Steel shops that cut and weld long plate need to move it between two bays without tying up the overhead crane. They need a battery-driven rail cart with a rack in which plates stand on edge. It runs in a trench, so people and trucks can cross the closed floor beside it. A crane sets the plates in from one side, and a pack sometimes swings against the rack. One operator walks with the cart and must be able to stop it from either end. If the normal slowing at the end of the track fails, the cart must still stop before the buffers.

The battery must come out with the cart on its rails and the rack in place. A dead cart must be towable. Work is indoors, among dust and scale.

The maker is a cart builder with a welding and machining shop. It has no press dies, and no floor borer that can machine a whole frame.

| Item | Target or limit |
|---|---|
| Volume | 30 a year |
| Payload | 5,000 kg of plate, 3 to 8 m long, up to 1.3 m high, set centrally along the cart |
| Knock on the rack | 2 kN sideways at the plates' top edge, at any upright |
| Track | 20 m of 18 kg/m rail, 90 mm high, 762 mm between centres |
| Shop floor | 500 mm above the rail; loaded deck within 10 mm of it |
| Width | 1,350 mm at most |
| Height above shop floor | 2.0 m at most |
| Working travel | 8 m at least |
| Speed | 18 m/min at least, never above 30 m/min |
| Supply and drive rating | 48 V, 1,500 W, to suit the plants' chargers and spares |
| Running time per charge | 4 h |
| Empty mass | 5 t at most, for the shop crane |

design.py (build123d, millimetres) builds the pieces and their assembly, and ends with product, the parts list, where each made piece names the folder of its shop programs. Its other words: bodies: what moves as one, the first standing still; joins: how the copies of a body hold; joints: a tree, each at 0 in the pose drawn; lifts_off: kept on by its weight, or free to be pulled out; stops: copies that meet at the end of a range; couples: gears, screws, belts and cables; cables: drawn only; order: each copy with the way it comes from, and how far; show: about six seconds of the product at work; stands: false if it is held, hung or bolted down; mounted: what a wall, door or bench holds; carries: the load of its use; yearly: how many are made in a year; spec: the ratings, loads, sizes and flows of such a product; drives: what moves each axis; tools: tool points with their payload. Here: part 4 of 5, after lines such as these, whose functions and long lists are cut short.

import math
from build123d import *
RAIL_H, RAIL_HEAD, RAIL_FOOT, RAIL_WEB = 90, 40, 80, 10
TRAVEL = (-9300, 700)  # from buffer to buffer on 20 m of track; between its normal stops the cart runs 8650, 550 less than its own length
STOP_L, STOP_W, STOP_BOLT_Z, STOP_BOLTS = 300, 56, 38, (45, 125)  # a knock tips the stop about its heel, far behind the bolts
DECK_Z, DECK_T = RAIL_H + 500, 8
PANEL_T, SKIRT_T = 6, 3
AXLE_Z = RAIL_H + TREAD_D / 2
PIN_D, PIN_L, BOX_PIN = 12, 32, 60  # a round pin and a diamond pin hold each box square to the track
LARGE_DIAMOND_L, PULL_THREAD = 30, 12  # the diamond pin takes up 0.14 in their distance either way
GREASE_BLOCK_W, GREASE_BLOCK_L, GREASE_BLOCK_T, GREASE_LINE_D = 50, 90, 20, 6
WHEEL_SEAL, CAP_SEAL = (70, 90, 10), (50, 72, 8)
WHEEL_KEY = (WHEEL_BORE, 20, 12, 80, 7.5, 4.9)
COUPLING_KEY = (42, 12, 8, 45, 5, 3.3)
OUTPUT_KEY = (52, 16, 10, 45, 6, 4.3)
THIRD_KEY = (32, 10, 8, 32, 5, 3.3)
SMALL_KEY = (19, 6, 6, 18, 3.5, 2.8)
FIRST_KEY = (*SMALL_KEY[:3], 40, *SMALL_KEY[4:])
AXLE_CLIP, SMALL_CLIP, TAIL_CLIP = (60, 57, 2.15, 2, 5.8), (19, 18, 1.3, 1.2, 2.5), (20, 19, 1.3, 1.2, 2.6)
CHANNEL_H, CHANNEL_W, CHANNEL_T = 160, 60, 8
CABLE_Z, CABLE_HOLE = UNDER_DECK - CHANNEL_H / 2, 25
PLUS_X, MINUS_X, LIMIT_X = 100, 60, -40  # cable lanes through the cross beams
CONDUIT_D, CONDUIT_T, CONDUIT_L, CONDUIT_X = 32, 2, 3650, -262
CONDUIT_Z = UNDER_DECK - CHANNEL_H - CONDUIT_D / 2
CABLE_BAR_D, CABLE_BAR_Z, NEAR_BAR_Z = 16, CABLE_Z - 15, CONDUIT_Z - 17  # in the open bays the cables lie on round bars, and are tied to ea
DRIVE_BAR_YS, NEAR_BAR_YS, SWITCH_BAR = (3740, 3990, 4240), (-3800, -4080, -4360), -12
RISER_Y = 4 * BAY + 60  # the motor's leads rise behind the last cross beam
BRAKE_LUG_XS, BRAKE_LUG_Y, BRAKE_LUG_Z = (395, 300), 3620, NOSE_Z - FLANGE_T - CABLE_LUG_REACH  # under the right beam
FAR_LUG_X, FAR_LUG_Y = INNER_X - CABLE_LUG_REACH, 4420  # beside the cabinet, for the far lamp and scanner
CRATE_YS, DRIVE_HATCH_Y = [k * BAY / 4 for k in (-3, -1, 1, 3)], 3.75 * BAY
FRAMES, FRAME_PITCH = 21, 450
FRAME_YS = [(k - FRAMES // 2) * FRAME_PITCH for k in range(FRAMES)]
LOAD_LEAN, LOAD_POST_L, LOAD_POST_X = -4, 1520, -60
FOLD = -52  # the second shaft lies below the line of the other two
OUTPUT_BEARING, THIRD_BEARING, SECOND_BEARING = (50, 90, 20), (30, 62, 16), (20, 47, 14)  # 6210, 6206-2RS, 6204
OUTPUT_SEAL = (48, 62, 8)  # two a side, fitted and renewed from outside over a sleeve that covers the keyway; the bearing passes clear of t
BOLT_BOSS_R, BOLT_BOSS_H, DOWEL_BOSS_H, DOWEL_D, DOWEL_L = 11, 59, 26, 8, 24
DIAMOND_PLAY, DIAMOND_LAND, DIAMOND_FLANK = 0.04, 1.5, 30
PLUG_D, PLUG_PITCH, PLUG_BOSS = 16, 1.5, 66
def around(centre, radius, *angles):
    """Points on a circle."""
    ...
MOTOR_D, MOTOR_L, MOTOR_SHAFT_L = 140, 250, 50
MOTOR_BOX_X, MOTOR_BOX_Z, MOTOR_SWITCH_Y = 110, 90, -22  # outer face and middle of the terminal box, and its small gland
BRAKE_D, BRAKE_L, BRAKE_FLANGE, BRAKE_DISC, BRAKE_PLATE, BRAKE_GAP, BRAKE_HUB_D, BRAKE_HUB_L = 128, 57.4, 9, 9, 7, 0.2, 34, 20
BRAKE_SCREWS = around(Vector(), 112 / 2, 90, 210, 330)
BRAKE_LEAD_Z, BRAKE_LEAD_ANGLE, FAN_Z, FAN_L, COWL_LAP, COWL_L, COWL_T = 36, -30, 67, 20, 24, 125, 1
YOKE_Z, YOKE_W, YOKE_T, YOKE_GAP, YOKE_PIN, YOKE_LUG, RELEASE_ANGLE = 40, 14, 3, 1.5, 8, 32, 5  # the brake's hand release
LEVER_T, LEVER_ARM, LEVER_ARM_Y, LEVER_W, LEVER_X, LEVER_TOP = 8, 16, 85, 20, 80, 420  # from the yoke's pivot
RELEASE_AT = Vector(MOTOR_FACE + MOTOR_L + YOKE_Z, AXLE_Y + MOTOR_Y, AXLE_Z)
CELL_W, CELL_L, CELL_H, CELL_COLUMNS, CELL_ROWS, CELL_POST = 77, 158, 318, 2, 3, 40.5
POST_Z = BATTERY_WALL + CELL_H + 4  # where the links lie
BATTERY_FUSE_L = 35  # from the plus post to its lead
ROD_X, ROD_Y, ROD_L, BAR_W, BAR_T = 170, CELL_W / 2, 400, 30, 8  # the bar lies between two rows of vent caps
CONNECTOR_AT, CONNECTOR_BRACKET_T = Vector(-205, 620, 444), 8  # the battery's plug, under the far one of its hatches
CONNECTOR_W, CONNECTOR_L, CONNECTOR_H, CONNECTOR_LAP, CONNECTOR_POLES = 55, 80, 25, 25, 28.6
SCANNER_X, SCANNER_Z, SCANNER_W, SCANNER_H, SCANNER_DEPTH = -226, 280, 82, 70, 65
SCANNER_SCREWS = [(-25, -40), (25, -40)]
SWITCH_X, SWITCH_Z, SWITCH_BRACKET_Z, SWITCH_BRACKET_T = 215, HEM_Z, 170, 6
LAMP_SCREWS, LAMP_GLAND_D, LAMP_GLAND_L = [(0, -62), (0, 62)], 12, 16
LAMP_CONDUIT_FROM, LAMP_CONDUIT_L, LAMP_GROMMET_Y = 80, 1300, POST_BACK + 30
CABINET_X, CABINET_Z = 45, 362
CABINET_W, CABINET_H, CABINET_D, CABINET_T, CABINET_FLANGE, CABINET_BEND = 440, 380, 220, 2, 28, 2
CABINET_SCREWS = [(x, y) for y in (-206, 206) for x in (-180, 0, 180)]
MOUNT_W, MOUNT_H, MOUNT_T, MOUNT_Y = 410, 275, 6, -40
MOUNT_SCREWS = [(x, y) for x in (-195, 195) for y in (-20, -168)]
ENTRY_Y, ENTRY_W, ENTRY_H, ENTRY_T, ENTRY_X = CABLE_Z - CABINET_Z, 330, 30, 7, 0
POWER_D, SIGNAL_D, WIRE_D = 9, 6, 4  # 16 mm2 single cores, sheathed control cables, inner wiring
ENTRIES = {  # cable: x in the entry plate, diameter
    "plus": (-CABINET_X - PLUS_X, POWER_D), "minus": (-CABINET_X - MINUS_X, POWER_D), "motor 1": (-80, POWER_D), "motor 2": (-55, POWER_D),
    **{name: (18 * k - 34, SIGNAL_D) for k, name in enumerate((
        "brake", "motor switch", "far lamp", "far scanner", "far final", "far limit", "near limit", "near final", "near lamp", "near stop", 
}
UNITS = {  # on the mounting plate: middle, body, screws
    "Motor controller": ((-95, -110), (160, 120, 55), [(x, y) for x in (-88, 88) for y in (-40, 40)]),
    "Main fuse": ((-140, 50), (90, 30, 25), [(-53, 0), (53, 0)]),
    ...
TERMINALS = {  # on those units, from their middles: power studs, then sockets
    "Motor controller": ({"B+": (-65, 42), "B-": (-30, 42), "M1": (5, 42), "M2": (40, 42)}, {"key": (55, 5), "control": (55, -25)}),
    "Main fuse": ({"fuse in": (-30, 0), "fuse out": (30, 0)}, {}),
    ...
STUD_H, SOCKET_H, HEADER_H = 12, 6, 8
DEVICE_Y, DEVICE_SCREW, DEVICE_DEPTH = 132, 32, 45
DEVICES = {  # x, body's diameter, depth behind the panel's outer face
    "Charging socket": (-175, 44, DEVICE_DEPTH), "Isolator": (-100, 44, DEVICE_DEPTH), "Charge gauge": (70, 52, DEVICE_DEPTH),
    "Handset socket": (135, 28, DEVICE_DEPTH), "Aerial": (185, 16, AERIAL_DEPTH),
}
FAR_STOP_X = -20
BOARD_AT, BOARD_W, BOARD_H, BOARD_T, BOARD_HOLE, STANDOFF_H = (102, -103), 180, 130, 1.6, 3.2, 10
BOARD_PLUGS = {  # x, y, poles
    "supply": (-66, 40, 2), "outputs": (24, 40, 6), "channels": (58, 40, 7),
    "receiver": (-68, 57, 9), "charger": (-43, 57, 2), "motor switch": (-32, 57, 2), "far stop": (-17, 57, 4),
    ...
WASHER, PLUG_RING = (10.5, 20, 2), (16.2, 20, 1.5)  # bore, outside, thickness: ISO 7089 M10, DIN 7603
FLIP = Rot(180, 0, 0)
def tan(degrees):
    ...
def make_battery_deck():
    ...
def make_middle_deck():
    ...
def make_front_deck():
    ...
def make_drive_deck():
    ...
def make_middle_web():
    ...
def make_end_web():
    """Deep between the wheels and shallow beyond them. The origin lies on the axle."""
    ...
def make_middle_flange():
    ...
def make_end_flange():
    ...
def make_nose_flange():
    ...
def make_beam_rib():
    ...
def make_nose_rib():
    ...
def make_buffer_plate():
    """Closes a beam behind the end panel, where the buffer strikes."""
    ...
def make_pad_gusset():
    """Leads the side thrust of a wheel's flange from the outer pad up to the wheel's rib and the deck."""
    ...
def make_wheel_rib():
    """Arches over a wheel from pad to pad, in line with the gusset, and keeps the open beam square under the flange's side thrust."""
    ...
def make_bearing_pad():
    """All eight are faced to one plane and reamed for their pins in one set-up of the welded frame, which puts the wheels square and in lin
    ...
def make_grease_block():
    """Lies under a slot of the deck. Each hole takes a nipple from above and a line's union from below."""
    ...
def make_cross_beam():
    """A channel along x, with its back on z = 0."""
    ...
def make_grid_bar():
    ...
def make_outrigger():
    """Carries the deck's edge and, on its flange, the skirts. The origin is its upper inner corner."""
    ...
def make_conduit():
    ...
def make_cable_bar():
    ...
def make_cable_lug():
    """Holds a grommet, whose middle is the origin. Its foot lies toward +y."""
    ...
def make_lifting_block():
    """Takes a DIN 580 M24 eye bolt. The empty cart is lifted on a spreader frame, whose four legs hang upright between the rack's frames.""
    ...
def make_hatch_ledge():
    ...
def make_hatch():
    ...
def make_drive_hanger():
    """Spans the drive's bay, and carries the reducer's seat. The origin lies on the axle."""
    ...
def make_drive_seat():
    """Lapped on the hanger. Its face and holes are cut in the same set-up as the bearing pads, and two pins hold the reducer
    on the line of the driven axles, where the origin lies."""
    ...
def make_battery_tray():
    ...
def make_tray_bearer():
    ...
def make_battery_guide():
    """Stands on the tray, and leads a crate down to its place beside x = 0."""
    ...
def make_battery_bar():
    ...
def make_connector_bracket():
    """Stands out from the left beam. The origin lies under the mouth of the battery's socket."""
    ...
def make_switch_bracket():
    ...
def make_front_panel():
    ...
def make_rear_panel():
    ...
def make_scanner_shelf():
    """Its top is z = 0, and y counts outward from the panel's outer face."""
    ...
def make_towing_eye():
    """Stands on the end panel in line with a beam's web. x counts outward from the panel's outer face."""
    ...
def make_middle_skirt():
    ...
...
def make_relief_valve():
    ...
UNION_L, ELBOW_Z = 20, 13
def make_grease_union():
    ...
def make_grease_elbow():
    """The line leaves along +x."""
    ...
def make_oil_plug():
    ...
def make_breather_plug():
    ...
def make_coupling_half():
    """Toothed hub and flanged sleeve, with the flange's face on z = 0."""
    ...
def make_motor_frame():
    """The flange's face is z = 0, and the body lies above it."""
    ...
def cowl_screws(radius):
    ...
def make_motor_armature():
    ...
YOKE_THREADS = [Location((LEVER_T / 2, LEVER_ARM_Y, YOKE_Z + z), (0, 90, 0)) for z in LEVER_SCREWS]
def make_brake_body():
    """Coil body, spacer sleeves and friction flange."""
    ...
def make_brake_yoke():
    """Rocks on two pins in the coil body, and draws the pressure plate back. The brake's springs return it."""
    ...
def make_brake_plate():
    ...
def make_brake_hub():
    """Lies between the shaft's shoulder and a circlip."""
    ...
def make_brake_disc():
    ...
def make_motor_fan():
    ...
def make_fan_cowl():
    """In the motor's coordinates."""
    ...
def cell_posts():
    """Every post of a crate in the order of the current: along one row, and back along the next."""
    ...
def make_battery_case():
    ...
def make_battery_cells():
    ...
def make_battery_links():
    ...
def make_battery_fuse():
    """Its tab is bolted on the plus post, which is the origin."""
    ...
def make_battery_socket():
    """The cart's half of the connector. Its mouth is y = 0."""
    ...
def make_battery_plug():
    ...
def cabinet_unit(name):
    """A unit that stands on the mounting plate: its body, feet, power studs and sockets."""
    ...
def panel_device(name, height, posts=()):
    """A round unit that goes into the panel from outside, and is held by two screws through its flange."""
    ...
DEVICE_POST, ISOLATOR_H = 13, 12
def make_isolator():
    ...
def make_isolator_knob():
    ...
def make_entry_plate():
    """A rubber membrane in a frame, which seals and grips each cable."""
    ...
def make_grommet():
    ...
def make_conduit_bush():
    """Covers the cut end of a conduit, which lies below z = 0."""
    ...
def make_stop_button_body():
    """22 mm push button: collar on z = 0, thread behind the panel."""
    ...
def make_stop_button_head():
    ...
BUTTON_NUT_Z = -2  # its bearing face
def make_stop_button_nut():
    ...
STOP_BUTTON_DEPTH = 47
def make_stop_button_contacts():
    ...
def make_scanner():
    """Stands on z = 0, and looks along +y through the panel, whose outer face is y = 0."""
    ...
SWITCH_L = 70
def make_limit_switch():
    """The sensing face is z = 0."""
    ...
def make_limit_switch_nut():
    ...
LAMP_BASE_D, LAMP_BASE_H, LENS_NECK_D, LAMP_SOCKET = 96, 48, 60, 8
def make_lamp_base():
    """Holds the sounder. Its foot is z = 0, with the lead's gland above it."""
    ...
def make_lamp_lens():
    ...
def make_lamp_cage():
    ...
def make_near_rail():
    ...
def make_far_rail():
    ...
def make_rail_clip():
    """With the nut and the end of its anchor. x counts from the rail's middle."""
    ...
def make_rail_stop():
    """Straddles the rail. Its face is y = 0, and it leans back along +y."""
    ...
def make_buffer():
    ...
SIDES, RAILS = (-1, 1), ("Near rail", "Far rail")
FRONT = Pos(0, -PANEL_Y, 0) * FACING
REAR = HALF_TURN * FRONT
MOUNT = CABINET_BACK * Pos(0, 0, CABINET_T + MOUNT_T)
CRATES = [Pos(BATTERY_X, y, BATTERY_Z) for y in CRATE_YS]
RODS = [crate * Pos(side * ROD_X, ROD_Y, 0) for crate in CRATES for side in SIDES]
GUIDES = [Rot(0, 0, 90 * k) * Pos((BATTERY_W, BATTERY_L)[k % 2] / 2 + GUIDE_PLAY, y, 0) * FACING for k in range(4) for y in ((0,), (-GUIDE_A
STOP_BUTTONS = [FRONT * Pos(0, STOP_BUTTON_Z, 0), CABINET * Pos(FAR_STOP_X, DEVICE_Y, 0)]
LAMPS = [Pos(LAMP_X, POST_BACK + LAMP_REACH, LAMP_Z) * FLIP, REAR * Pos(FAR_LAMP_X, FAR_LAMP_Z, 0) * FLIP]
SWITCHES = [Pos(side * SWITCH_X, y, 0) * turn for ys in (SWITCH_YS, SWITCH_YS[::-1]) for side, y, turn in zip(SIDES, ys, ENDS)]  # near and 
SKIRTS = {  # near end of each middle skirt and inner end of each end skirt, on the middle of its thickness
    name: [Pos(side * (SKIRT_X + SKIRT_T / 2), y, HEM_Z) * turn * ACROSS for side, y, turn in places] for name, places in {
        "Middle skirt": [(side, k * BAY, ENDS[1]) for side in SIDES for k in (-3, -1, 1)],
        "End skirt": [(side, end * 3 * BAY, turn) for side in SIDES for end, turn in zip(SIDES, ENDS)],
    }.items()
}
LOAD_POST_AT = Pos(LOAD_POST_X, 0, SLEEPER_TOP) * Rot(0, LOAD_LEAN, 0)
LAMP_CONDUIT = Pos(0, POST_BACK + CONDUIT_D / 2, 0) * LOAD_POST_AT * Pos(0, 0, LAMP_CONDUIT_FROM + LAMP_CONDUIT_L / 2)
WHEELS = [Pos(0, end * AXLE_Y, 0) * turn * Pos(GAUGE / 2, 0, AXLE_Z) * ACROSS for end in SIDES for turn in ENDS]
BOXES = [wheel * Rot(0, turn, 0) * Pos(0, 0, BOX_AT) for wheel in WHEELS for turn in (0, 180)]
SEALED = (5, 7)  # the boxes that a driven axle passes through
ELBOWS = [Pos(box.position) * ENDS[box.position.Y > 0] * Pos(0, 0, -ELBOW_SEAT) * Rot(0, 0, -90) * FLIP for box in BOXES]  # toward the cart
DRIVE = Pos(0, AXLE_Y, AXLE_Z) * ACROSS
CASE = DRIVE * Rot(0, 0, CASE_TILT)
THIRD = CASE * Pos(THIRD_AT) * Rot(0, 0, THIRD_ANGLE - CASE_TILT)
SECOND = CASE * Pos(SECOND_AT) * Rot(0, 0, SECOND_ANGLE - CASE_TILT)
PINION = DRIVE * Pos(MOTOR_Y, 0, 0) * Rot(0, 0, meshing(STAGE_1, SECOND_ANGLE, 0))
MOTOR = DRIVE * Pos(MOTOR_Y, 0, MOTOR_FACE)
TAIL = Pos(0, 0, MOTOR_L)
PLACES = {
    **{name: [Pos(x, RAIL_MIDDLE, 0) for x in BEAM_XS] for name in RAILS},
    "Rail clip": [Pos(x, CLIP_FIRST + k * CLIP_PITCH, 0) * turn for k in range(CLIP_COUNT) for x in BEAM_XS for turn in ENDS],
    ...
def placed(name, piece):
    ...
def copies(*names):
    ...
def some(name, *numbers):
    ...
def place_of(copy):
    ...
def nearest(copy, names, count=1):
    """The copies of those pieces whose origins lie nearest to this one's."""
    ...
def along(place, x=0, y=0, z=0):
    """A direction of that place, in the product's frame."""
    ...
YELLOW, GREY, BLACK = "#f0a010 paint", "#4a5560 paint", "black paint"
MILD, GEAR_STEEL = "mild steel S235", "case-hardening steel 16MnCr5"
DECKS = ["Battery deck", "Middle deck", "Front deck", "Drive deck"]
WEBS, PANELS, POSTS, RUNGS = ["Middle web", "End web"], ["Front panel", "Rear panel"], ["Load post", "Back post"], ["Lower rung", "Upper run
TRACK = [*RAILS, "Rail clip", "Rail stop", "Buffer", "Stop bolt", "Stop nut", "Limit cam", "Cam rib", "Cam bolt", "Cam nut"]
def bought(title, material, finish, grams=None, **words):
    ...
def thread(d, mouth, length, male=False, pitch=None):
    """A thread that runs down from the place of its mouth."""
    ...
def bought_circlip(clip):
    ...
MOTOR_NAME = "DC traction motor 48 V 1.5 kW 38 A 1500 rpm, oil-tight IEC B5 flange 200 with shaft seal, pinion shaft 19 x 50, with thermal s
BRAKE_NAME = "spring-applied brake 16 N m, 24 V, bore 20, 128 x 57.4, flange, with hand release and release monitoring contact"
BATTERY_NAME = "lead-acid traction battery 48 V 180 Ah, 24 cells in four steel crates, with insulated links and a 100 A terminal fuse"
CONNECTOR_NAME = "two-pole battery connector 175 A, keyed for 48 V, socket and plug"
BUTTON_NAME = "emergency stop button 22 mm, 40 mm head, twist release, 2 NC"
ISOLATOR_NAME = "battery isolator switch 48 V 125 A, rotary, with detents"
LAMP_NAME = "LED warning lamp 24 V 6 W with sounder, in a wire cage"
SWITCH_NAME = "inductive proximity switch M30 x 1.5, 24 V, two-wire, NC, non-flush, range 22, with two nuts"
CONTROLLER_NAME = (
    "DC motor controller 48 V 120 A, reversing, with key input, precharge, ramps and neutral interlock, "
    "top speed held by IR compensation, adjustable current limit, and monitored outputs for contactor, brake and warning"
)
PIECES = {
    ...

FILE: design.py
    "Diamond pin": bought(f"diamond dowel pin, hardened and ground, shank {DOWEL_D} p6 x {DOWEL_L // 2}, head {DOWEL_D - DIAMOND_PLAY} x {DOWEL_L // 2}", "steel C45", "bright steel"),
    "Large diamond pin": bought(
        f"diamond dowel pin, hardened and ground, tapped shank {PIN_D} p6 x {LARGE_DIAMOND_L // 2}, head {PIN_D - DIAMOND_PLAY} x {LARGE_DIAMOND_L // 2}", "steel C45", "bright steel"),
    "Hanger pin": bought(f"pull dowel pin ISO 8733 {PIN_D} m6 x {PIN_L}", "steel C45", "bright steel"),
    "Axle circlip": bought_circlip(AXLE_CLIP),
    "Small circlip": bought_circlip(SMALL_CLIP),
    "Tail circlip": bought_circlip(TAIL_CLIP),
    "Grease nipple": bought("grease nipple M8x1, DIN 71412 A, straight", MILD, "zinc steel", threads=[thread(8, Location(), 5.5, male=True, pitch=1)]),
    "Relief valve": bought("grease relief valve M8x1, opens at 0.2 bar, hexagon 10", MILD, "zinc steel", threads=[thread(8, Location(), 5.5, male=True, pitch=1)]),
    "Grease union": bought(f"straight compression union M8x1 for {GREASE_LINE_D} mm tube", MILD, "zinc steel", threads=[thread(8, Location(), 5.5, male=True, pitch=1)]),
    "Grease elbow": bought(f"swivel compression elbow M8x1 for {GREASE_LINE_D} mm tube", MILD, "zinc steel", threads=[thread(8, Location(), 5.5, male=True, pitch=1)]),
    "Oil plug": bought("screw plug DIN908 M16x1.5, steel, hexagon socket 8", MILD, "zinc steel", threads=[thread(PLUG_D, Location(), 12, male=True, pitch=PLUG_PITCH)]),
    "Breather plug": bought("breather plug M16x1.5 with sintered filter, hexagon 22", "brass C360", "brass", threads=[thread(PLUG_D, Location(), 12, male=True, pitch=PLUG_PITCH)]),
    "Plug ring": bought("flat sealing ring DIN 7603 16 x 20 x 1.5, copper, for M16", "copper", "copper"),
    "Coupling half": bought("crowned-tooth gear coupling 1100 N m, bore 42, flanged half", "steel C45", "blackened steel"),
    "Motor frame": bought(MOTOR_NAME, MILD, GREY, 17000, threads=[*[thread(6, Pos(at) * TAIL, 16) for at in BRAKE_SCREWS], *[thread(6, at, 12) for at in cowl_screws(MOTOR_D / 2)]]),
    "Motor armature": bought(MOTOR_NAME, "steel C45", "bright steel", 7500),
    "Motor fan": bought("motor fan 124, bore 20 with keyway", "PA6-GF30", "black plastic"),
    "Fan cowl": bought(f"motor fan cowl 142 x {COWL_L}", "steel DC01", GREY),
    "Brake body": bought(BRAKE_NAME, MILD, "zinc steel", 2574),
    "Brake plate": bought(BRAKE_NAME, MILD, "dark steel", 626),
    "Brake hub": bought(BRAKE_NAME, "steel C45", "bright steel", 80),
    "Brake disc": bought(BRAKE_NAME, "aluminium disc with linings", "black linings", 175),
    "Brake yoke": bought(BRAKE_NAME, MILD, "zinc steel", 125, threads=[thread(6, at, LEVER_T) for at in YOKE_THREADS]),

    "Battery case": bought(BATTERY_NAME, MILD, BLACK, 11200),
    "Battery cells": bought(BATTERY_NAME, "PP", "#d8d4c8 plastic", 66000),
    "Battery links": bought(BATTERY_NAME, "copper", "black rubber", 1000),
    "Battery fuse": bought(BATTERY_NAME, "copper", "red rubber", 90),
    "Battery socket": bought(CONNECTOR_NAME, "PC", "blue plastic", 150),
    "Battery plug": bought(CONNECTOR_NAME, "PC", "blue plastic", 150),
    "Motor controller": bought(CONTROLLER_NAME, "aluminium A380", "black paint", 1700),
    "Main fuse": bought("fuse holder with bolt-in fuse 80 V 80 A, slow", "PA6", "black plastic", 150),
    "Control fuse": bought("fuse holder with blade fuse 80 V 5 A", "PA6", "black plastic", 40),
    "Contactor": bought("DC line contactor 48 V 100 A, coil 24 V 10 W, with NC mirror contact", "PA6", "black plastic", 350),
    "Converter": bought("DC converter 48 V to 24 V 5 A, common minus", "aluminium A380", "aluminium", 350),
    "Receiver": bought("radio remote receiver 24 V, with start and direction relays and two monitored stop relays", "ABS", "#e8c020 plastic", 200),
    "Safety relay": bought("safety relay 24 V 2 W, two channels with cross-short detection, monitored start, 3 NO outputs 6 A", "PA6", "#e8c020 plastic", 210),
    "Charging socket": bought("charging socket 48 V 80 A with pilot contact and cap", "PA6", "grey plastic", 160),
    "Isolator": bought(ISOLATOR_NAME, "PA6", "black plastic", 190),
    "Isolator knob": bought(ISOLATOR_NAME, "PA6", "red plastic", 20),
    "Charge gauge": bought("battery charge gauge 48 V, 52 round", "ABS", "black plastic", 90),
    "Handset socket": bought("handset socket, 10 poles, with cap", "zinc", "zinc steel", 70),
    "Aerial": bought("stub aerial 433 MHz for a panel", "ABS", "black plastic", 30),
    "Entry plate": bought(f"cable entry plate with grips for {len(ENTRIES)} cables", "PA6", "grey plastic", 130),
    "Standoff": bought("male-female hexagon standoff M3 x 10 + 5", "brass C360", "brass", threads=[thread(3, Location(), 5, male=True), thread(3, Pos(0, 0, STANDOFF_H), 6)]),
    "Stop button body": bought(BUTTON_NAME, "PA6", "black plastic", 14, threads=[thread(22, Pos(0, 0, -0.5), 12.5, male=True, pitch=1.5)]),
    "Stop button head": bought(BUTTON_NAME, "PA6", "red plastic", 14),
    "Stop button nut": bought(BUTTON_NAME, "PA6", "grey plastic", 4, threads=[thread(22, Pos(0, 0, BUTTON_NUT_Z), 6, pitch=1.5)]),
    "Stop button contacts": bought(BUTTON_NAME, "PA6", "grey plastic", 28),
    "Scanner": bought("laser obstacle scanner 24 V 3 W, 180 degrees, two fields, one relay output for the outer and two for the inner", "PC", "black plastic", 450, threads=[thread(4, Pos(*at) * FLIP, 8) for at in SCANNER_SCREWS]),
    "Limit switch": bought(SWITCH_NAME, "brass C360", "nickel", 160, threads=[thread(30, Pos(0, 0, SWITCH_L - 10), SWITCH_L - 10, male=True, pitch=1.5)]),
    "Limit switch nut": bought("thin nut M30 x 1.5 for a proximity switch", "brass C360", "nickel", threads=[thread(30, Pos(0, 0, 5), 5, pitch=1.5)]),
    "Lamp base": bought(LAMP_NAME, "ABS", "black plastic", 320, threads=[thread(LENS_NECK_D, Pos(0, 0, -LAMP_BASE_H) * FLIP, LAMP_SOCKET + 2, pitch=2)]),
    "Lamp lens": bought(LAMP_NAME, "PC", "red plastic", 70, threads=[thread(LENS_NECK_D, Pos(0, 0, -LAMP_BASE_H) * FLIP, LAMP_SOCKET, male=True, pitch=2)]),
    "Lamp cage": bought(LAMP_NAME, MILD, "zinc steel", 110),
    "Conduit bush": bought(f"push-in rubber end grommet for {CONDUIT_D} mm conduit", "rubber", "black rubber"),
    "Grommet": bought(f"push-in rubber grommet for a {CABLE_HOLE} mm hole, {CABLE_HOLE} x 19, {CHANNEL_T} mm panel", "rubber", "black rubber"),
}


# ======== What moves, and what is joined


def wheel_set(k):
    """What turns with wheel k."""
    axle = f"Idle axle-{k}" if k <= 2 else f"Driven axle-{k - 2}"
    return [axle, f"Wheel-{k}", f"Wheel key-{k}", *some("Wheel bearing inner", 2 * k - 1, 2 * k), *some("Axle circlip", 2 * k - 1, 2 * k)]


# Both driven wheels and the output shaft turn as one body, though the gear couplings let them lie a little out of line
MOVING = {
    "left idler": wheel_set(1),
    "right idler": wheel_set(2),
    "driven axle": [*wheel_set(3), *wheel_set(4), *copies("Output shaft", "Output gear", "Output key", "Output bearing inner", "Coupling key", "Coupling half", "Coupling screw", "Coupling nut")],
    "third shaft": copies("Third shaft", "Second gear", "Third key", "Third bearing inner"),
    "second shaft": [*copies("Second shaft", "Gear spacer", "First gear", "First key", "Second bearing inner"), "Small circlip-1"],
    "rotor": [*copies("Motor armature", "Motor pinion", "Brake hub", "Brake disc", "Motor fan", "Small key", "Tail circlip"), "Small circlip-2"],
    "brake release": copies("Brake yoke", "Release lever", "Lever screw"),
    "near stop": ["Stop button head-1"],
    "far stop": ["Stop button head-2"],
    "isolator": ["Isolator knob-1"],
}
CART = [copy for copy in copies(*[name for name in PLACES if name not in TRACK]) if not any(copy in body for body in MOVING.values())]


def hinge(name, place, **words):
    return {"name": name, "type": "hinge", "on": "cart", "moves": name, "at": place.position, "axis": [1, 0, 0], **words}


def joined(how, name, others, count=1):
    """Joins each copy of a piece to the nearest of the others."""
    return [[copy, other, how] for copy in copies(name) for other in nearest(copy, others, count)]


# Every weld of the cart is a MAG weld: fillets, and butt seams between lengths of plate. Seams on the deck's top and at the hatches are chamfered and dressed flush.
# Beads and chamfers are left out
WELDS = [
    *joined("weld", "Middle deck", ["Battery deck", "Front deck", "Drive deck"], 2),
    *joined("weld", "Middle web", DECKS, 2),
    *joined("weld", "End web", DECKS, 2),
    *[[f"Middle web-{k}", f"Middle web-{9 - k}", "weld"] for k in range(1, 5)],
    *joined("weld", "End web", ["Middle web"]),
    *joined("weld", "Beam rib", WEBS, 2),
    *joined("weld", "Nose rib", WEBS, 2),
    *joined("weld", "Middle web", ["Middle flange"]),
    *joined("weld", "Middle web", ["End flange"]),
    *joined("weld", "End web", ["End flange"]),
    *joined("weld", "End web", ["Nose flange"]),
    *joined("weld", "End flange", ["Middle flange"]),
    *joined("weld", "Bearing pad", WEBS),
    *joined("weld", "Cross beam", WEBS, 2),
    *joined("weld", "Cross beam", DECKS),
    *joined("weld", "Grid bar", DECKS),
    *joined("weld", "Grid bar", ["Cross beam"], 2),
    *joined("weld", "Outrigger", WEBS),
    *joined("weld", "Outrigger", DECKS),
    *joined("weld", "Conduit", ["Cross beam"], 4),
    *joined("weld", "Lifting block", WEBS),
    *joined("weld", "Lifting block", DECKS),
    *joined("weld", "Hatch ledge", DECKS),
    *joined("weld", "Grease block", DECKS),
    *joined("weld", "Drive hanger", ["Cross beam"], 2),
    *joined("weld", "Drive seat", ["Drive hanger"]),
    *joined("weld", "Tray bearer", WEBS, 2),
    *[join for others in (WEBS, DECKS, ["Bearing pad"]) for join in joined("weld", "Pad gusset", others)],
    *[join for others, count in ((WEBS, 2), (DECKS, 1), (["Bearing pad"], 2)) for join in joined("weld", "Wheel rib", others, count)],
    *joined("weld", "Buffer plate", WEBS, 2),
    *joined("weld", "Battery guide", ["Battery tray"]),
    *joined("weld", "Connector bracket", WEBS),
    *joined("weld", "Switch bracket", ["End web"]),
    *joined("weld", "Cable bar", ["End web"], 2),
    *[[lug, other, "weld"] for lug, other in zip(copies("Cable lug"), ("Nose flange-4", "Nose flange-4", "End web-7"))],
    *[join for panel in PANELS for join in joined("weld", panel, WEBS, 4) + joined("weld", panel, DECKS)],
    *joined("weld", "Scanner shelf", PANELS),
    *joined("weld", "Towing eye", PANELS),
    *joined("weld", "Cabinet side", ["Cabinet body"]),

    *[join for name in (*POSTS, "Rack lug") for join in joined("weld", name, ["Sleeper"])],
    *[join for name in ("Lamp shelf", "Lamp conduit") for join in joined("weld", name, ["Load post"])],
    *[join for name in RUNGS for post in POSTS for join in joined("weld", name, [post])],
    *[[cap, tube, "weld"] for cap, tube in zip(copies("Tube cap"), copies("Sleeper", "Sleeper", *POSTS))],
    *[[f"{tube}-{k}", f"{name}-{n + 1}", "weld"] for tube, name in (("Foot tube", "Sleeper"), ("Head tube", "Load post")) for k, end in enumerate(SIDES, 1) for n, y in enumerate(FRAME_YS) if end * y >= 0],
    *[[f"Head tube-{1 + (y > 0)}", f"Tube cap-{3 * FRAMES + n + 1}", "weld"] for n, y in enumerate(FRAME_YS)],
    *[[*copies(tube), "weld"] for tube in ("Foot tube", "Head tube")],
]
RAIL_WELDS = joined("weld", "Near rail", ["Far rail"])  # butt-welded on site, with preheat, and ground flush
CAM_WELDS = joined("weld", "Cam rib", ["Limit cam"])
AXLES = ["Idle axle", "Driven axle"]
# Wheels, the second and the output gear and the coupling hubs are pressed and keyed. The cases' and boxes' round dowels (m6), seals and the lamps' cages are tight
# by their own tolerances, and are drawn at nominal size
# The first gear, the pinion, the brake's hub and the fan are light k6 fits: keys carry their torque, and shoulders and circlips hold them both ways
PRESS_FITS = [
    *[join for name in ("Wheel", "Wheel key", "Wheel bearing inner") for join in joined("press", name, AXLES)],
    *joined("press", "Wheel seal", ["Axle box"]),
    *joined("press", "Cap seal", ["Seal cap"]),
    *joined("press", "Lamp cage", ["Lamp base"]),
    *[[bush, tube, "press"] for bush, tube in zip(copies("Conduit bush"), copies("Conduit", "Lamp conduit", "Lamp conduit"))],
    *joined("press", "Box pin", ["Axle box"]),
    *joined("press", "Hanger pin", ["Drive seat"]),
    *joined("press", "Large diamond pin", ["Axle box", "Drive seat"]),
    *[[copy, "Output shaft-1", "press"] for copy in (*copies("Output gear", "Output key", "Output bearing inner"), *some("Coupling key", 1, 2), *some("Coupling half", 1, 2))],
    *[[f"{name}-{k + 2}", f"Driven axle-{k}", "press"] for name in ("Coupling key", "Coupling half") for k in (1, 2)],
    *[[copy, "Third shaft-1", "press"] for copy in MOVING["third shaft"][1:]],
    *[[copy, "Second shaft-1", "press"] for copy in copies("First gear", "First key", "Second bearing inner")],
    *[[copy, "Motor armature-1", "press"] for copy in copies("Motor pinion", "Brake hub", "Motor fan", "Small key")],
    *[[seal, case, "press"] for seal, case in zip(copies("Output seal"), 2 * copies("Case left", "Case right"))],
    *[[pin, case, "press"] for name in ("Dowel", "Diamond pin") for pin, case in zip(copies(name), copies("Case right", "Case right", "Primary case"))],
]


# ======== Order of assembly

BELOW, ABOVE, LEFT, RIGHT, NEAR, FAR = [0, 0, -1], [0, 0, 1], [-1, 0, 0], [1, 0, 0], [0, -1, 0], [0, 1, 0]


def put(parts, way=None, travel=60):
    return {"put": parts, **({"from": way, "travel": travel} if way else {})}


def put_axially(parts, travel, sign=1):
    """A step for each direction in which these copies' own z axes point."""
    ways = {}
    for copy in parts:
        ways.setdefault(tuple(along(place_of(copy), z=sign)), []).append(copy)
    return [put(batch, way, travel) for way, batch in ways.items()]


def group(name, *steps):
    return {"group": name, "steps": list(steps)}


def frame_steps():
    """Welded upside down, on its deck."""
    layers = [
        copies("Middle deck"), copies("Front deck", "Drive deck"), copies("Hatch ledge", "Cross beam"), copies("Grid bar"), copies("Drive hanger"), copies("Drive seat"),
        some("Middle web", 1, 2, 3, 4), some("Middle web", 5, 6, 7, 8), copies("End web"), copies("Beam rib", "Wheel rib", "Nose rib", "Buffer plate", "Connector bracket"),
        [*copies("Cable bar"), "Cable lug-3"], ["Conduit-1"], ["Conduit-2"],
        copies("Tray bearer", "Switch bracket", "Lifting block", "Grease block", "Outrigger", "Pad gusset"), copies("Middle flange", "Nose flange", "Bearing pad"), copies("End flange"),
        some("Cable lug", 1, 2), copies(*PANELS), copies("Scanner shelf", "Towing eye"),
    ]
    return [put(["Battery deck-1"]), *[put(layer, BELOW, 600) for layer in layers]]


def rack_steps():
    caps = [copies("Tube cap")[k * FRAMES:(k + 1) * FRAMES] for k in range(4)]
    return [
        put(["Foot tube-1"]), put(["Foot tube-2"], ABOVE, 100), put(copies("Sleeper"), BELOW, 100), put(copies("Rack lug"), BELOW, 100),
        put(copies("Load post"), RIGHT, 700), put(copies(*RUNGS), LEFT, 600), put(copies("Back post"), LEFT, 600),
        *put_axially(caps[0] + caps[1] + caps[2], 40), put(caps[3], along(LOAD_POST_AT, x=-1), 200),
        *[put([tube], along(LOAD_POST_AT, z=1), 200) for tube in copies("Head tube")],
        put(copies("Lamp conduit"), RIGHT, 100), put(copies("Lamp shelf"), ABOVE), *put_axially(some("Conduit bush", 3, 4), 30),
    ]


def wheel_unit(k):
    axle, wheel, key = wheel_set(k)[:3]
    steps = [put([axle]), *put_axially([key], 40), *put_axially([wheel], 180)]
    for n in (2 * k - 1, 2 * k):
        out, box, cap = along(BOXES[n - 1], z=1), f"Axle box-{n}", nearest(f"Axle box-{n}", ["Blind cap", "Seal cap"])[0]
        steps += [group(f"box {n}", put([box]), put([f"Wheel seal-{n}"], out, 70), put([f"Grease elbow-{n}"], BELOW, 30), put([f"Box pin-{n}", f"Large diamond pin-{n}"], ABOVE, 30))]
        steps += [put([f"@box {n}"], out, 220)]
        steps += [put([f"Wheel bearing inner-{n}", f"Wheel bearing outer-{n}"], out, 180), put([f"Axle circlip-{n}"], out, 150)]
        if n % 2:
            steps += [put([f"Locating ring-{k}"], out)]
        if n - 1 in SEALED:
            steps += [group(f"cap {n}", put([cap]), *put_axially([f"Cap seal-{k - 2}"], 40))]
            cap = f"@cap {n}"
        steps += [put([cap], out, 150), put(some("Cap bolt", *range(4 * n - 3, 4 * n + 1)), out), put([f"Relief valve-{n}"], out, 20)]
    if k > 2:
        steps += [*put_axially([f"Coupling key-{k}"], 30), *put_axially([f"Coupling half-{k}"], 80, -1)]
    return group(f"wheel unit {k}", *steps)


def bearing(name, k):
    return put([f"{name} bearing inner-{k}", f"{name} bearing outer-{k}"], (LEFT, RIGHT)[k - 1], 130)


def drive_steps():
    output = group("output", put(["Output shaft-1"]), *put_axially(["Output key-1"], 30), put(["Output gear-1"], LEFT, 180), bearing("Output", 1), bearing("Output", 2))
    third = group("third", put(["Third shaft-1"]), *put_axially(["Third key-1"], 30), put(["Second gear-1"], RIGHT, 80), bearing("Third", 1), bearing("Third", 2))
    second = group("second", put(["Second shaft-1"]), bearing("Second", 1), bearing("Second", 2))
    motor = group(
        "motor", put(copies("Motor frame", "Motor armature")), *put_axially(some("Small key", 1, 2), 20), put(["Brake hub-1"], RIGHT, 100), put(["Tail circlip-1"], RIGHT, 80),
        put(copies("Brake body", "Brake plate", "Brake disc", "Brake yoke"), RIGHT, 120), put(copies("Brake screw"), RIGHT, 90), put(["Tail circlip-2"], RIGHT, 40),
        *put_axially(["Small key-3"], 20), put(["Motor fan-1"], RIGHT), put(["Tail circlip-3"], RIGHT, 20), put(["Fan cowl-1"], RIGHT, 130), *put_axially(copies("Cowl screw"), 20),
        put(["Release lever-1"], FAR, 20), put(copies("Lever screw"), FAR, 20), put(["Motor pinion-1"], LEFT), put(["Small circlip-2"], LEFT, 20),
    )
    return [
        put(["Case right-1"]), put(["Dowel-1", "Diamond pin-1"], LEFT, 30), put(["Dowel-2", "Diamond pin-2"], RIGHT, 30),
        group("gears", output, put(["@output"]), third, put(["@third"], along(CASE, x=1), 120), second, put(["@second"], along(CASE * Rot(0, 0, FOLD), x=1), 100)), put(["@gears"], LEFT, 200),
        put(["Case left-1"], LEFT, 180), put(copies("Case screw"), LEFT, 90), *[put([seal], way, 90) for seal, way in zip(copies("Output seal"), 2 * (LEFT, RIGHT))],
        put(["Gear spacer-1"], RIGHT, 80), *put_axially(["First key-1"], 8), put(["Primary case-1"], RIGHT, 90), put(copies("Primary screw"), RIGHT, 80), put(["Dowel-3", "Diamond pin-3"], RIGHT, 80),
        put(["First gear-1"], RIGHT), put(["Small circlip-1"], RIGHT, 20), put(["Motor plate-1"], RIGHT, 40), put(copies("Plate screw"), RIGHT, 40), *put_axially(copies("Plug ring"), 20), *put_axially(copies("Oil plug", "Breather plug"), 20),
        motor, put(["@motor"], RIGHT, 70), put(copies("Motor washer"), RIGHT, 20), put(copies("Motor bolt"), RIGHT, 40), *put_axially(some("Coupling key", 1, 2), 20), put(["Coupling half-1"], LEFT, 80), put(["Coupling half-2"], RIGHT, 80),
    ]


def cabinet_steps():
    screws = copies("Cabinet screw")[:len(MOUNT_SCREWS)]
    return [
        put(["Cabinet body-1"]), put(copies("Cabinet side"), FAR, 240), put(["Entry plate-1"], NEAR, 20), put(copies("Entry screw"), NEAR, 30), put(copies("Entry nut"), FAR, 20),
        group("mounting plate", put(["Mounting plate-1"]), put(copies(*UNITS, "Standoff"), FAR, 30), put(copies("Unit screw", "Relay board"), FAR, 30), put(copies("Board screw"), FAR, 20)),
        put(["@mounting plate"], FAR, 240), put(screws, NEAR, 20),
    ]


def tray(k):
    """Its tie rods stand fast in it, so that they stay when a crate comes out."""
    rods, guides = range(4 * k - 3, 4 * k + 1), range(2 * len(GUIDES) * (k - 1) + 1, 2 * len(GUIDES) * k + 1)
    return group(
        f"tray {k}", put([f"Battery tray-{k}"]), put(some("Battery guide", *guides), ABOVE), put(some("Tie rod", *rods), ABOVE, 30),
        put(some("Tie nut", *rods), BELOW, 20), put(some("Tie nut", *[n + len(RODS) for n in rods]), ABOVE, ROD_L),
    )


def battery_steps():
    """The crates go in as they are changed: from above, through the hatches, with the rack in place."""
    crates = [[f"Battery {part}-{k + 1}" for part in ("case", "cells", "links")] for k in range(len(CRATES))]
    return [
        *[put(crate, ABOVE, 600) for crate in (*crates[:-1], crates[-1] + copies("Battery fuse"))],
        put(copies("Battery bar"), ABOVE, 250), put(copies("Tie nut")[2 * len(RODS):], ABOVE, 250),
    ]


def in_drive_bay(copy, run):
    """A screw, pin or nut above the axle comes through the drive's hatch, and one under it from below."""
    at = place_of(copy)
    hatch = [[0, 0, 470 - at.position.Z], [0, DRIVE_HATCH_Y - at.position.Y, 0], [0, 0, 250]]
    return {"put": [copy], "path": [along(at, z=run), *(hatch if at.position.Z > AXLE_Z else [[0, 0, -400]])]}


def cart_steps():
    cabinet_screws = copies("Cabinet screw")[len(MOUNT_SCREWS):]
    steps = [group("frame", *frame_steps()), put(["@frame"]), *put_axially(copies("Grommet"), 30, -1), *put_axially(some("Conduit bush", 1, 2), 30)]
    for k, way in ((1, NEAR), (2, FAR)):
        inward = [-v for v in way]
        steps += [put([f"Stop button body-{k}", f"Stop button head-{k}"], way, 30), put([f"Stop button nut-{k}"], inward, 20), put([f"Stop button contacts-{k}"], inward, 20), put([f"Scanner-{k}"], way, 80)]
    steps += [
        put(copies("Scanner screw"), BELOW, 20), put(copies("Limit switch"), BELOW, 80), put(some("Limit switch nut", 1, 2, 3, 4), BELOW, 50),
        *[{"put": [nut], "path": [[0, 0, 50], along(at, x=-100), [0, 0, -300]]} for nut, at in zip(some("Limit switch nut", 5, 6, 7, 8), SWITCHES)],
        put(copies("Grease union"), BELOW, 20), put(copies("Grease nipple"), ABOVE, 20),
        put(copies("Battery socket", "Battery plug"), ABOVE, 200), put(copies("Connector screw"), ABOVE, 200),
        put(copies(*DEVICES, "Isolator knob"), FAR, 80), put(copies("Device screw"), FAR, 20),
        group("cabinet", *cabinet_steps()), {"put": ["@cabinet"], "path": [[0, -70, 0], [0, 0, -500]]}, put(cabinet_screws[:len(CABINET_SCREWS)], NEAR, 300),
        put(["Cabinet cover-1"], FAR, 20), put(cabinet_screws[len(CABINET_SCREWS):], FAR, 20),
    ]
    for k in range(1, 5):
        steps += [wheel_unit(k), put([f"@wheel unit {k}"], BELOW, 350), put(some("Box bolt", *range(4 * k - 3, 4 * k + 1)), BELOW, 70)]
    return steps + [
        group("drive", *drive_steps()), put(["@drive"], BELOW, 550), *[in_drive_bay(screw, 40.5) for screw in copies("Hanger bolt", "Hanger pin")],
        in_drive_bay(copies("Large diamond pin")[-1], -40.5), *[in_drive_bay(screw, 40.5) for screw in copies("Coupling screw")],
        *[in_drive_bay(nut, 15) for nut in copies("Coupling nut")],
        *[step for k in (1, 2) for step in (tray(k), put([f"@tray {k}"], BELOW, 500))], put(copies("Tray bolt"), BELOW, 40),
        group("rack", *rack_steps()), put(["@rack"], ABOVE, 100), put(copies("Rack bolt"), ABOVE), put(copies("Rack nut"), BELOW, 40),
        *[put([f"Lamp {part}-{k}" for part in ("base", "lens", "cage")], way, 30) for k, way in ((1, ABOVE), (2, FAR))], *put_axially(copies("Lamp screw"), 20),
        *battery_steps(),
        {"put": copies("Hatch"), "path": [[0, 0, 12], [170, 0, 0], [0, 0, 200]]},  # under the foot tube
        *[{"put": copies("Hatch screw")[k::2], "path": [[0, 0, 130], [side * 500, 0, 0]]} for k, side in enumerate(SIDES)],
        *[put([skirt for skirt in copies(*SKIRTS) if side * place_of(skirt).position.X > 0], [side, 0, 0], 20) for side in SIDES], *put_axially(copies("Skirt screw"), 20),
    ]


ORDER = [
    put(copies("Far rail")), put(copies("Near rail"), ABOVE, 100), *[put(copies("Rail clip")[k::2], way, 30) for k, way in enumerate((LEFT, RIGHT))],
    *[group(f"cam {k}", put([f"Limit cam-{k}"]), put(some("Cam rib", *range(3 * k - 2, 3 * k + 1)), way)) for k, way in ((1, RIGHT), (2, LEFT))],
    put(["@cam 1"], RIGHT, 40), put(["@cam 2"], LEFT, 40), *put_axially(copies("Cam bolt"), 40), *put_axially(copies("Cam nut"), 30),
    *[put(some("Rail stop", k, k + 1), way, STOP_L + 40) for k, way in ((1, NEAR), (3, FAR))], *put_axially(copies("Stop bolt"), 80), *put_axially(copies("Stop nut"), 30), *put_axially(copies("Buffer"), 40),
    group("cart", *cart_steps()), put(["@cart"], ABOVE, 600),
]


# ======== Cables


def cable(d, *corners, finish="black rubber"):
    """A cable on the cart, bent round each corner at three and a half diameters' radius."""
    corners = [Vector(corner) for corner in corners]
    ways = [(b - a).normalized() for a, b in zip(corners, corners[1:])]
    through = [(corners[0], ways[0])]
    for corner, before, after in zip(corners[1:], ways, ways[1:]):
        if (back := 3.5 * d * tan(before.get_angle(after) / 2)) > 0.1:
            through += [(corner - before * back, before), (corner + after * back, after)]
    return {"d": d, "finish": finish, "through": [["cart", at, way] for at, way in [*through, (corners[-1], ways[-1])]]}


def terminal(name):
    """A stud, socket or entry of the cabinet: x, y, and its height over the mounting plate."""
    panel = CABINET_D + PANEL_T - CABINET_T - MOUNT_T
    for unit, (studs, sockets) in TERMINALS.items():
        (x, y), (_, _, height), _ = UNITS[unit]
        if name in studs or name in sockets:
            return Vector(x, y, height + (STUD_H if name in studs else SOCKET_H)) + {**studs, **sockets}[name]
    device, _, post = name.rpartition(" ")
    if device in DEVICES:
        x, _, depth = DEVICES[device]
        return Vector(x + {"a": -DEVICE_POST, "b": DEVICE_POST, "back": 0}[post], DEVICE_Y, panel - depth - (0 if post == "back" else STUD_H))
    if name == "far button":
        return Vector(FAR_STOP_X, DEVICE_Y, panel - STOP_BUTTON_DEPTH)
    if name.startswith("entry "):
        return Vector(ENTRIES[name.removeprefix("entry ")][0], ENTRY_Y, -CABINET_T - MOUNT_T - ENTRY_T)
    return Vector(*BOARD_AT, STANDOFF_H + BOARD_T + HEADER_H) + BOARD_PLUGS[name.removeprefix("plug ")][:2]


def wired(start, lane, end, *turns):
    """The corners of a wire in the cabinet, which crosses over at the height of its lane."""
    a, b = terminal(start), terminal(end)
    return [(MOUNT * Pos(at)).position for at in (a, *[Vector(x, y, lane) for x, y in ((a.X, a.Y), *turns, (b.X, b.Y))], b)]


def entering(name, lane, end, *turns, run=150):
    """From the last bar before the cabinet, through the entry plate, to a terminal."""
    inside = wired(f"entry {name}", lane, end, *turns)
    return [inside[0] - (0, run, 0), *inside[1:]]


def entry_x(name):
    return -CABINET_X - ENTRIES[name][0]


def post_lead(crate, way, reach=13):
    """From a crate's minus post (way -1) or plus post (1) out through the notch in its rim."""
    post = CRATES[crate] * Pos(cell_posts()[0 if way < 0 else -1]) * Pos(0, 0, POST_Z + 8)
    return [post.position + (0, way * out, 0) for out in (reach, CELL_W)]


def pole(side, y):
    """A point on the line of the connector's minus (side -1) or plus pole (1), from the socket's mouth."""
    return CONNECTOR_AT + (side * CONNECTOR_POLES / 2, y, CONNECTOR_H / 2)


def plug_lead(side):
    """From the battery's end post to its plug. The minus lead is tied along the conduit."""
    back, beside = CONNECTOR_LAP - CONNECTOR_L, CONDUIT_X + (CONDUIT_D + POWER_D) / 2 + 1
    turn = pole(side, back - 90)
    if side > 0:
        start, corner = post_lead(-1, 1, BATTERY_FUSE_L)
        return [start, corner, (turn.X + 70, corner.Y, corner.Z), turn + (70, 0, 0), turn, pole(side, back)]
    start, corner = post_lead(0, -1)
    return [start, corner, (beside, corner.Y, CONDUIT_Z), (beside, turn.Y - 150, CONDUIT_Z), turn, pole(side, back)]


def socket_lead(side, x):
    turn = pole(side, 205 - 10 * side)
    return [pole(side, CONNECTOR_L), turn, (x, turn.Y, CABLE_Z)]


def over_bars(x, y, name):
    """From the top of a rise along the drive bay's bars, and over the battery's leads to the lane of its entry."""
    return [(x, y, CABLE_Z), (x, DRIVE_BAR_YS[0] + 60, CABLE_Z), (entry_x(name), DRIVE_BAR_YS[-1] - 110, CABLE_Z + 22)]


def motor_gland(y, z):
    return (MOTOR * Pos(MOTOR_BOX_X + 10, y, MOTOR_BOX_Z + z)).position


def motor_lead(z, name):
    gland = motor_gland(0, z)
    return [gland, (gland.X, RISER_Y, gland.Z), *over_bars(gland.X, RISER_Y, name)]


def motor_switch_lead(x):
    gland = motor_gland(MOTOR_SWITCH_Y, 0)
    return [gland, gland + (0, 25, 0), (x, RISER_Y, gland.Z), *over_bars(x, RISER_Y, "motor switch")]


def brake_lead(x):
    """Up to the right beam, and through the two lugs under it."""
    start, out = ((MOTOR * TAIL * Rot(0, 0, BRAKE_LEAD_ANGLE) * Pos(BRAKE_D / 2 + r, 0, BRAKE_LEAD_Z)).position for r in (0, 32))
    return [start, out, (out.X, BRAKE_LUG_Y, BRAKE_LUG_Z), (x, BRAKE_LUG_Y, BRAKE_LUG_Z), *over_bars(x, RISER_Y, "brake")]


def near_lamp_lead():
    """Down the conduit on the first load post, and through the deck."""
    top, foot = ((LAMP_CONDUIT * Pos(0, 0, end * (LAMP_CONDUIT_L / 2 + 60))).position for end in (1, -1))
    return [*end_lead(LAMPS[0] * FLIP, LAMP_GLAND_L, 25), top, foot, *[(LOAD_POST_X, LAMP_GROMMET_Y, z) for z in (DECK_Z + 40, CONDUIT_Z)]]


def far_lead(side, name):
    """Through the lug beside the cabinet, and along the last bar to the lane of its entry."""
    x, y = FAR_LUG_X + 4 * side, DRIVE_BAR_YS[-1] - 4 * side
    return [(x, FAR_LUG_Y + 45, CABLE_Z), (x, y, CABLE_Z + 9), (entry_x(name), y, CABLE_Z + 9)]


def grease_line(k):
    """From a box's elbow under the beam's ramp, and up to its union."""
    elbow, union = (ELBOWS[k] * Pos(UNION_L, 0, ELBOW_Z)).position, (PLACES["Grease union"][k] * Pos(0, 0, UNION_L)).position
    return [elbow, (elbow.X, union.Y, elbow.Z), (union.X, union.Y, elbow.Z), union]


def near_lead(place, depth, z):
    """From a fitting of the near panel up onto the first bar."""
    back, turn = end_lead(place, depth, 40)
    return [back, turn, (turn.X, NEAR_BAR_YS[-1] - 40, z)]


def through_conduit(angle, x):
    """Through the conduit, and up onto the drive bay's bars at x."""
    [at] = around(Vector(CONDUIT_X, CONDUIT_Z), 6, angle)
    rise = CONDUIT_L + 45 + CONDUIT_Z - at.Y
    return [(at.X, -CONDUIT_L - 45, at.Y), (at.X, rise, at.Y), (x, rise, CABLE_Z), (x, DRIVE_BAR_YS[0] + 60, CABLE_Z)]


def limit_lead(k):
    """Up to the bar over its switch, and along its side. The four leads share a grommet in each cross beam."""
    x, y, _ = SWITCHES[k].position
    lane, height = LIMIT_X + math.copysign(4, x), CABLE_Z + (4, -4, -4, 4)[k]
    return [(x, y, SWITCH_Z + SWITCH_L), (x, y, CABLE_BAR_Z), (lane, y, CABLE_BAR_Z), (lane, y + 80, height), (lane, DRIVE_BAR_YS[0] + 60, height)]


def end_lead(place, depth, run):
    """From the back of a fitting."""
    return [(place * Pos(0, 0, -behind)).position for behind in (depth, depth + run)]

SCANNER_BACKS = [panel * Pos(SCANNER_X, SCANNER_Z + SCANNER_H / 2, 0) for panel in (FRONT, REAR)]
RED, BLUE = "red rubber", "blue rubber"


if __name__ == "__main__":
    assembly = Compound(children=[
        *placed("Near rail", make_near_rail()),  # Near rail
        *placed("Far rail", make_far_rail()),  # Far rail
        *placed("Rail clip", make_rail_clip()),  # Rail clip
        *placed("Rail stop", make_rail_stop()),  # Rail stop
        *placed("Buffer", make_buffer()),  # Buffer
        *placed("Stop bolt", make_hexagon_bolt(16, 80)),  # Stop bolt
        *placed("Stop nut", make_nut(16)),  # Stop nut
        *placed("Limit cam", make_limit_cam()),  # Limit cam
        *placed("Cam rib", make_cam_rib()),  # Cam rib
        *placed("Cam bolt", make_hexagon_bolt(10, 30)),  # Cam bolt
        *placed("Cam nut", make_nut(10)),  # Cam nut
        *placed("Battery deck", make_battery_deck()),  # Battery deck
        *placed("Middle deck", make_middle_deck()),  # Middle deck
        *placed("Front deck", make_front_deck()),  # Front deck
        *placed("Drive deck", make_drive_deck()),  # Drive deck
        *placed("Middle web", make_middle_web()),  # Middle web
        *placed("End web", make_end_web()),  # End web
        *placed("Middle flange", make_middle_flange()),  # Middle flange
        *placed("End flange", make_end_flange()),  # End flange
        *placed("Nose flange", make_nose_flange()),  # Nose flange
        *placed("Beam rib", make_beam_rib()),  # Beam rib
        *placed("Nose rib", make_nose_rib()),  # Nose rib
        *placed("Bearing pad", make_bearing_pad()),  # Bearing pad
        *placed("Pad gusset", make_pad_gusset()),  # Pad gusset
        *placed("Wheel rib", make_wheel_rib()),  # Wheel rib
        *placed("Buffer plate", make_buffer_plate()),  # Buffer plate
        *placed("Cross beam", make_cross_beam()),  # Cross beam
        *placed("Grid bar", make_grid_bar()),  # Grid bar
        *placed("Outrigger", make_outrigger()),  # Outrigger
        *placed("Conduit", make_conduit()),  # Conduit
        *placed("Cable bar", make_cable_bar()),  # Cable bar
        *placed("Cable lug", make_cable_lug()),  # Cable lug
        *placed("Lifting block", make_lifting_block()),  # Lifting block
        *placed("Hatch ledge", make_hatch_ledge()),  # Hatch ledge
        *placed("Grease block", make_grease_block()),  # Grease block
        *placed("Drive hanger", make_drive_hanger()),  # Drive hanger
        *placed("Drive seat", make_drive_seat()),  # Drive seat
        *placed("Tray bearer", make_tray_bearer()),  # Tray bearer
        *placed("Battery tray", make_battery_tray()),  # Battery tray
        *placed("Tray bolt", make_hexagon_bolt(10, 25)),  # Tray bolt
        *placed("Battery guide", make_battery_guide()),  # Battery guide
        *placed("Connector bracket", make_connector_bracket()),  # Connector bracket
        *placed("Switch bracket", make_switch_bracket()),  # Switch bracket
        *placed("Front panel", make_front_panel()),  # Front panel
        *placed("Rear panel", make_rear_panel()),  # Rear panel
        *placed("Scanner shelf", make_scanner_shelf()),  # Scanner shelf
        *placed("Towing eye", make_towing_eye()),  # Towing eye
        *placed("Hatch", make_hatch()),  # Hatch
        *placed("Hatch screw", make_countersunk_screw(20)),  # Hatch screw
        *placed("Middle skirt", make_middle_skirt()),  # Middle skirt
        *placed("End skirt", make_end_skirt()),  # End skirt
        *placed("Skirt screw", make_button_screw(10)),  # Skirt screw
        *placed("Sleeper", make_sleeper()),  # Sleeper
        *placed("Load post", make_load_post()),  # Load post
        *placed("Back post", make_back_post()),  # Back post
        *placed("Lower rung", make_lower_rung()),  # Lower rung
        *placed("Upper rung", make_upper_rung()),  # Upper rung
        *placed("Tube cap", make_tube_cap()),  # Tube cap
        *placed("Foot tube", make_foot_tube()),  # Foot tube
        *placed("Head tube", make_head_tube()),  # Head tube
        *placed("Lamp shelf", make_lamp_shelf()),  # Lamp shelf
        *placed("Lamp conduit", make_lamp_conduit()),  # Lamp conduit
        *placed("Rack lug", make_rack_lug()),  # Rack lug
        *placed("Rack bolt", make_hexagon_bolt(20, 50)),  # Rack bolt
        *placed("Rack nut", make_nut(20)),  # Rack nut
        *placed("Wheel", make_wheel()),  # Wheel
        *placed("Idle axle", make_idle_axle()),  # Idle axle
        *placed("Driven axle", make_driven_axle()),  # Driven axle
        *placed("Wheel key", make_key(WHEEL_KEY)),  # Wheel key
        *placed("Axle box", make_axle_box()),  # Axle box
        *placed("Wheel seal", make_shaft_seal(*WHEEL_SEAL)),  # Wheel seal
        *placed("Wheel bearing inner", make_roller_bearing_inner()),  # Wheel bearing inner
        *placed("Wheel bearing outer", make_roller_bearing_outer()),  # Wheel bearing outer
        *placed("Axle circlip", make_circlip(AXLE_CLIP)),  # Axle circlip
        *placed("Locating ring", make_locating_ring()),  # Locating ring
        *placed("Blind cap", make_blind_cap()),  # Blind cap
        *placed("Seal cap", make_seal_cap()),  # Seal cap
        *placed("Cap seal", make_shaft_seal(*CAP_SEAL)),  # Cap seal
        *placed("Cap bolt", make_hexagon_bolt(8, 25)),  # Cap bolt
        *placed("Relief valve", make_relief_valve()),  # Relief valve
        *placed("Grease elbow", make_grease_elbow()),  # Grease elbow
        *placed("Grease union", make_grease_union()),  # Grease union
        *placed("Grease nipple", make_grease_nipple()),  # Grease nipple
        *placed("Box pin", make_dowel(PIN_D, PIN_L)),  # Box pin
        *placed("Box bolt", make_hexagon_bolt(20, 55)),  # Box bolt
        *placed("Case left", make_case_left()),  # Case left
        *placed("Case right", make_case_right()),  # Case right
        *placed("Primary case", make_primary_case()),  # Primary case
        *placed("Motor plate", make_motor_plate()),  # Motor plate
        *placed("Output shaft", make_output_shaft()),  # Output shaft
        *placed("Output gear", make_output_gear()),  # Output gear
        *placed("Third shaft", make_third_shaft()),  # Third shaft
        *placed("Second gear", make_second_gear()),  # Second gear
        *placed("Second shaft", make_second_shaft()),  # Second shaft
        *placed("Gear spacer", make_gear_spacer()),  # Gear spacer
        *placed("First gear", make_first_gear()),  # First gear
        *placed("Motor pinion", make_motor_pinion()),  # Motor pinion
        *placed("Output bearing inner", make_ball_bearing_inner(*OUTPUT_BEARING)),  # Output bearing inner
        *placed("Output bearing outer", make_ball_bearing_outer(*OUTPUT_BEARING)),  # Output bearing outer
        *placed("Third bearing inner", make_ball_bearing_inner(*THIRD_BEARING)),  # Third bearing inner
        *placed("Third bearing outer", make_sealed_bearing_outer(*THIRD_BEARING)),  # Third bearing outer
        *placed("Second bearing inner", make_ball_bearing_inner(*SECOND_BEARING)),  # Second bearing inner
        *placed("Second bearing outer", make_ball_bearing_outer(*SECOND_BEARING)),  # Second bearing outer
        *placed("Output seal", make_shaft_seal(*OUTPUT_SEAL)),  # Output seal
        *placed("Output key", make_key(OUTPUT_KEY)),  # Output key
        *placed("Third key", make_key(THIRD_KEY)),  # Third key
        *placed("First key", make_key(FIRST_KEY)),  # First key
        *placed("Small key", make_key(SMALL_KEY)),  # Small key
        *placed("Small circlip", make_circlip(SMALL_CLIP)),  # Small circlip
        *placed("Coupling key", make_key(COUPLING_KEY)),  # Coupling key
        *placed("Coupling half", make_coupling_half()),  # Coupling half
        *placed("Coupling screw", make_socket_screw(8, 35)),  # Coupling screw
        *placed("Coupling nut", make_nut(8)),  # Coupling nut
        *placed("Dowel", make_dowel(DOWEL_D, DOWEL_L)),  # Dowel
        *placed("Diamond pin", make_diamond_pin(DOWEL_D, DOWEL_L)),  # Diamond pin
        *placed("Case screw", make_socket_screw(8, 70)),  # Case screw
        *placed("Primary screw", make_socket_screw(8, 25)),  # Primary screw
        *placed("Plate screw", make_socket_screw(8, 20)),  # Plate screw
        *placed("Plug ring", make_washer(*PLUG_RING)),  # Plug ring
        *placed("Oil plug", make_oil_plug()),  # Oil plug
        *placed("Breather plug", make_breather_plug()),  # Breather plug
        *placed("Hanger bolt", make_hexagon_bolt(16, 40)),  # Hanger bolt
        *placed("Hanger pin", make_hanger_pin()),  # Hanger pin
        *placed("Large diamond pin", make_large_diamond_pin()),  # Large diamond pin
        *placed("Motor frame", make_motor_frame()),  # Motor frame
        *placed("Motor armature", make_motor_armature()),  # Motor armature
        *placed("Motor washer", make_washer(*WASHER)),  # Motor washer
        *placed("Motor bolt", make_hexagon_bolt(10, 25)),  # Motor bolt
        *placed("Brake body", make_brake_body()),  # Brake body
        *placed("Brake plate", make_brake_plate()),  # Brake plate
        *placed("Brake hub", make_brake_hub()),  # Brake hub
        *placed("Brake disc", make_brake_disc()),  # Brake disc
        *placed("Tail circlip", make_circlip(TAIL_CLIP)),  # Tail circlip
        *placed("Brake yoke", make_brake_yoke()),  # Brake yoke
        *placed("Release lever", make_release_lever()),  # Release lever
        *placed("Lever screw", make_button_screw(16)),  # Lever screw
        *placed("Brake screw", make_socket_screw(6, 70)),  # Brake screw
        *placed("Motor fan", make_motor_fan()),  # Motor fan
        *placed("Fan cowl", make_fan_cowl()),  # Fan cowl
        *placed("Cowl screw", make_button_screw(10)),  # Cowl screw
        *placed("Battery case", make_battery_case()),  # Battery case
        *placed("Battery cells", make_battery_cells()),  # Battery cells
        *placed("Battery links", make_battery_links()),  # Battery links
        *placed("Battery fuse", make_battery_fuse()),  # Battery fuse
        *placed("Battery bar", make_battery_bar()),  # Battery bar
        *placed("Tie rod", shank(8, ROD_L)),  # Tie rod
        *placed("Tie nut", make_nut(8)),  # Tie nut
        *placed("Battery socket", make_battery_socket()),  # Battery socket
        *placed("Battery plug", make_battery_plug()),  # Battery plug
        *placed("Connector screw", make_socket_screw(6, 35)),  # Connector screw
        *placed("Cabinet body", make_cabinet_body()),  # Cabinet body
        *placed("Cabinet side", make_cabinet_side()),  # Cabinet side
        *placed("Mounting plate", make_mounting_plate()),  # Mounting plate
        *placed("Cabinet cover", make_cabinet_cover()),  # Cabinet cover
        *placed("Cabinet screw", make_button_screw(8)),  # Cabinet screw
        *placed("Entry plate", make_entry_plate()),  # Entry plate
        *placed("Entry screw", make_socket_screw(4, 16)),  # Entry screw
        *placed("Entry nut", make_nut(4)),  # Entry nut
        *placed("Motor controller", cabinet_unit("Motor controller")),  # Motor controller
        *placed("Main fuse", cabinet_unit("Main fuse")),  # Main fuse
        *placed("Control fuse", cabinet_unit("Control fuse")),  # Control fuse
        *placed("Contactor", cabinet_unit("Contactor")),  # Contactor
        *placed("Converter", cabinet_unit("Converter")),  # Converter
        *placed("Receiver", cabinet_unit("Receiver")),  # Receiver
        *placed("Safety relay", cabinet_unit("Safety relay")),  # Safety relay
        *placed("Unit screw", make_socket_screw(4, 10)),  # Unit screw
        *placed("Relay board", make_relay_board()),  # Relay board
        *placed("Standoff", make_standoff()),  # Standoff
        *placed("Board screw", make_socket_screw(3, 6)),  # Board screw
        *placed("Charging socket", panel_device("Charging socket", 22, (-DEVICE_POST, DEVICE_POST))),  # Charging socket
        *placed("Isolator", make_isolator()),  # Isolator
        *placed("Charge gauge", panel_device("Charge gauge", 9, (-DEVICE_POST, DEVICE_POST))),  # Charge gauge
        *placed("Handset socket", panel_device("Handset socket", 20)),  # Handset socket
        *placed("Aerial", panel_device("Aerial", 38)),  # Aerial
        *placed("Isolator knob", make_isolator_knob()),  # Isolator knob
        *placed("Device screw", make_socket_screw(4, 10)),  # Device screw
        *placed("Stop button body", make_stop_button_body()),  # Stop button body
        *placed("Stop button head", make_stop_button_head()),  # Stop button head
        *placed("Stop button nut", make_stop_button_nut()),  # Stop button nut
        *placed("Stop button contacts", make_stop_button_contacts()),  # Stop button contacts
        *placed("Scanner", make_scanner()),  # Scanner
        *placed("Scanner screw", make_socket_screw(4, 10)),  # Scanner screw
        *placed("Limit switch", make_limit_switch()),  # Limit switch
        *placed("Limit switch nut", make_limit_switch_nut()),  # Limit switch nut
        *placed("Lamp base", make_lamp_base()),  # Lamp base
        *placed("Lamp lens", make_lamp_lens()),  # Lamp lens
        *placed("Lamp cage", make_lamp_cage()),  # Lamp cage
        *placed("Lamp screw", make_socket_screw(4, 10)),  # Lamp screw
        *placed("Conduit bush", make_conduit_bush()),  # Conduit bush
        *placed("Grommet", make_grommet()),  # Grommet
    ])

product = {
    "name": "Battery rail transfer cart with plate rack",
    "yearly": 30,
    "pieces": PIECES,
    "bodies": {"track": copies(*TRACK), "cart": CART, **MOVING},
    "joins": WELDS + RAIL_WELDS + CAM_WELDS + PRESS_FITS,
    "joints": [
        {"name": "travel", "type": "slide", "on": "track", "moves": "cart", "at": [0, 0, RAIL_H], "axis": [0, 1, 0], "range": TRAVEL, "lifts_off": True},
        hinge("left idler", WHEELS[0]),
        hinge("right idler", WHEELS[1]),
        hinge("driven axle", DRIVE),
        hinge("third shaft", THIRD),
        hinge("second shaft", SECOND),
        hinge("rotor", PINION),
        hinge("brake release", Pos(RELEASE_AT), axis=FAR, range=[0, RELEASE_ANGLE], holds_by=["Brake body-1", "Brake yoke-1"]),  # braked at 0
        hinge("isolator", PLACES["Isolator"][0], axis=FAR, range=[0, 90], holds_by=["Isolator-1", "Isolator knob-1"]),  # on at 0
        *[{"name": name, "type": "slide", "on": "cart", "moves": name, "at": at.position, "axis": along(at, z=-1), "range": [0, 5]} for name, at in zip(("near stop", "far stop"), STOP_BUTTONS)],
    ],
    "stops": [
        {"joint": "travel", "at": TRAVEL[0], "between": ["Front panel-1", "Buffer-1"]},
        {"joint": "travel", "at": TRAVEL[1], "between": ["Rear panel-1", "Buffer-3"]},
    ],
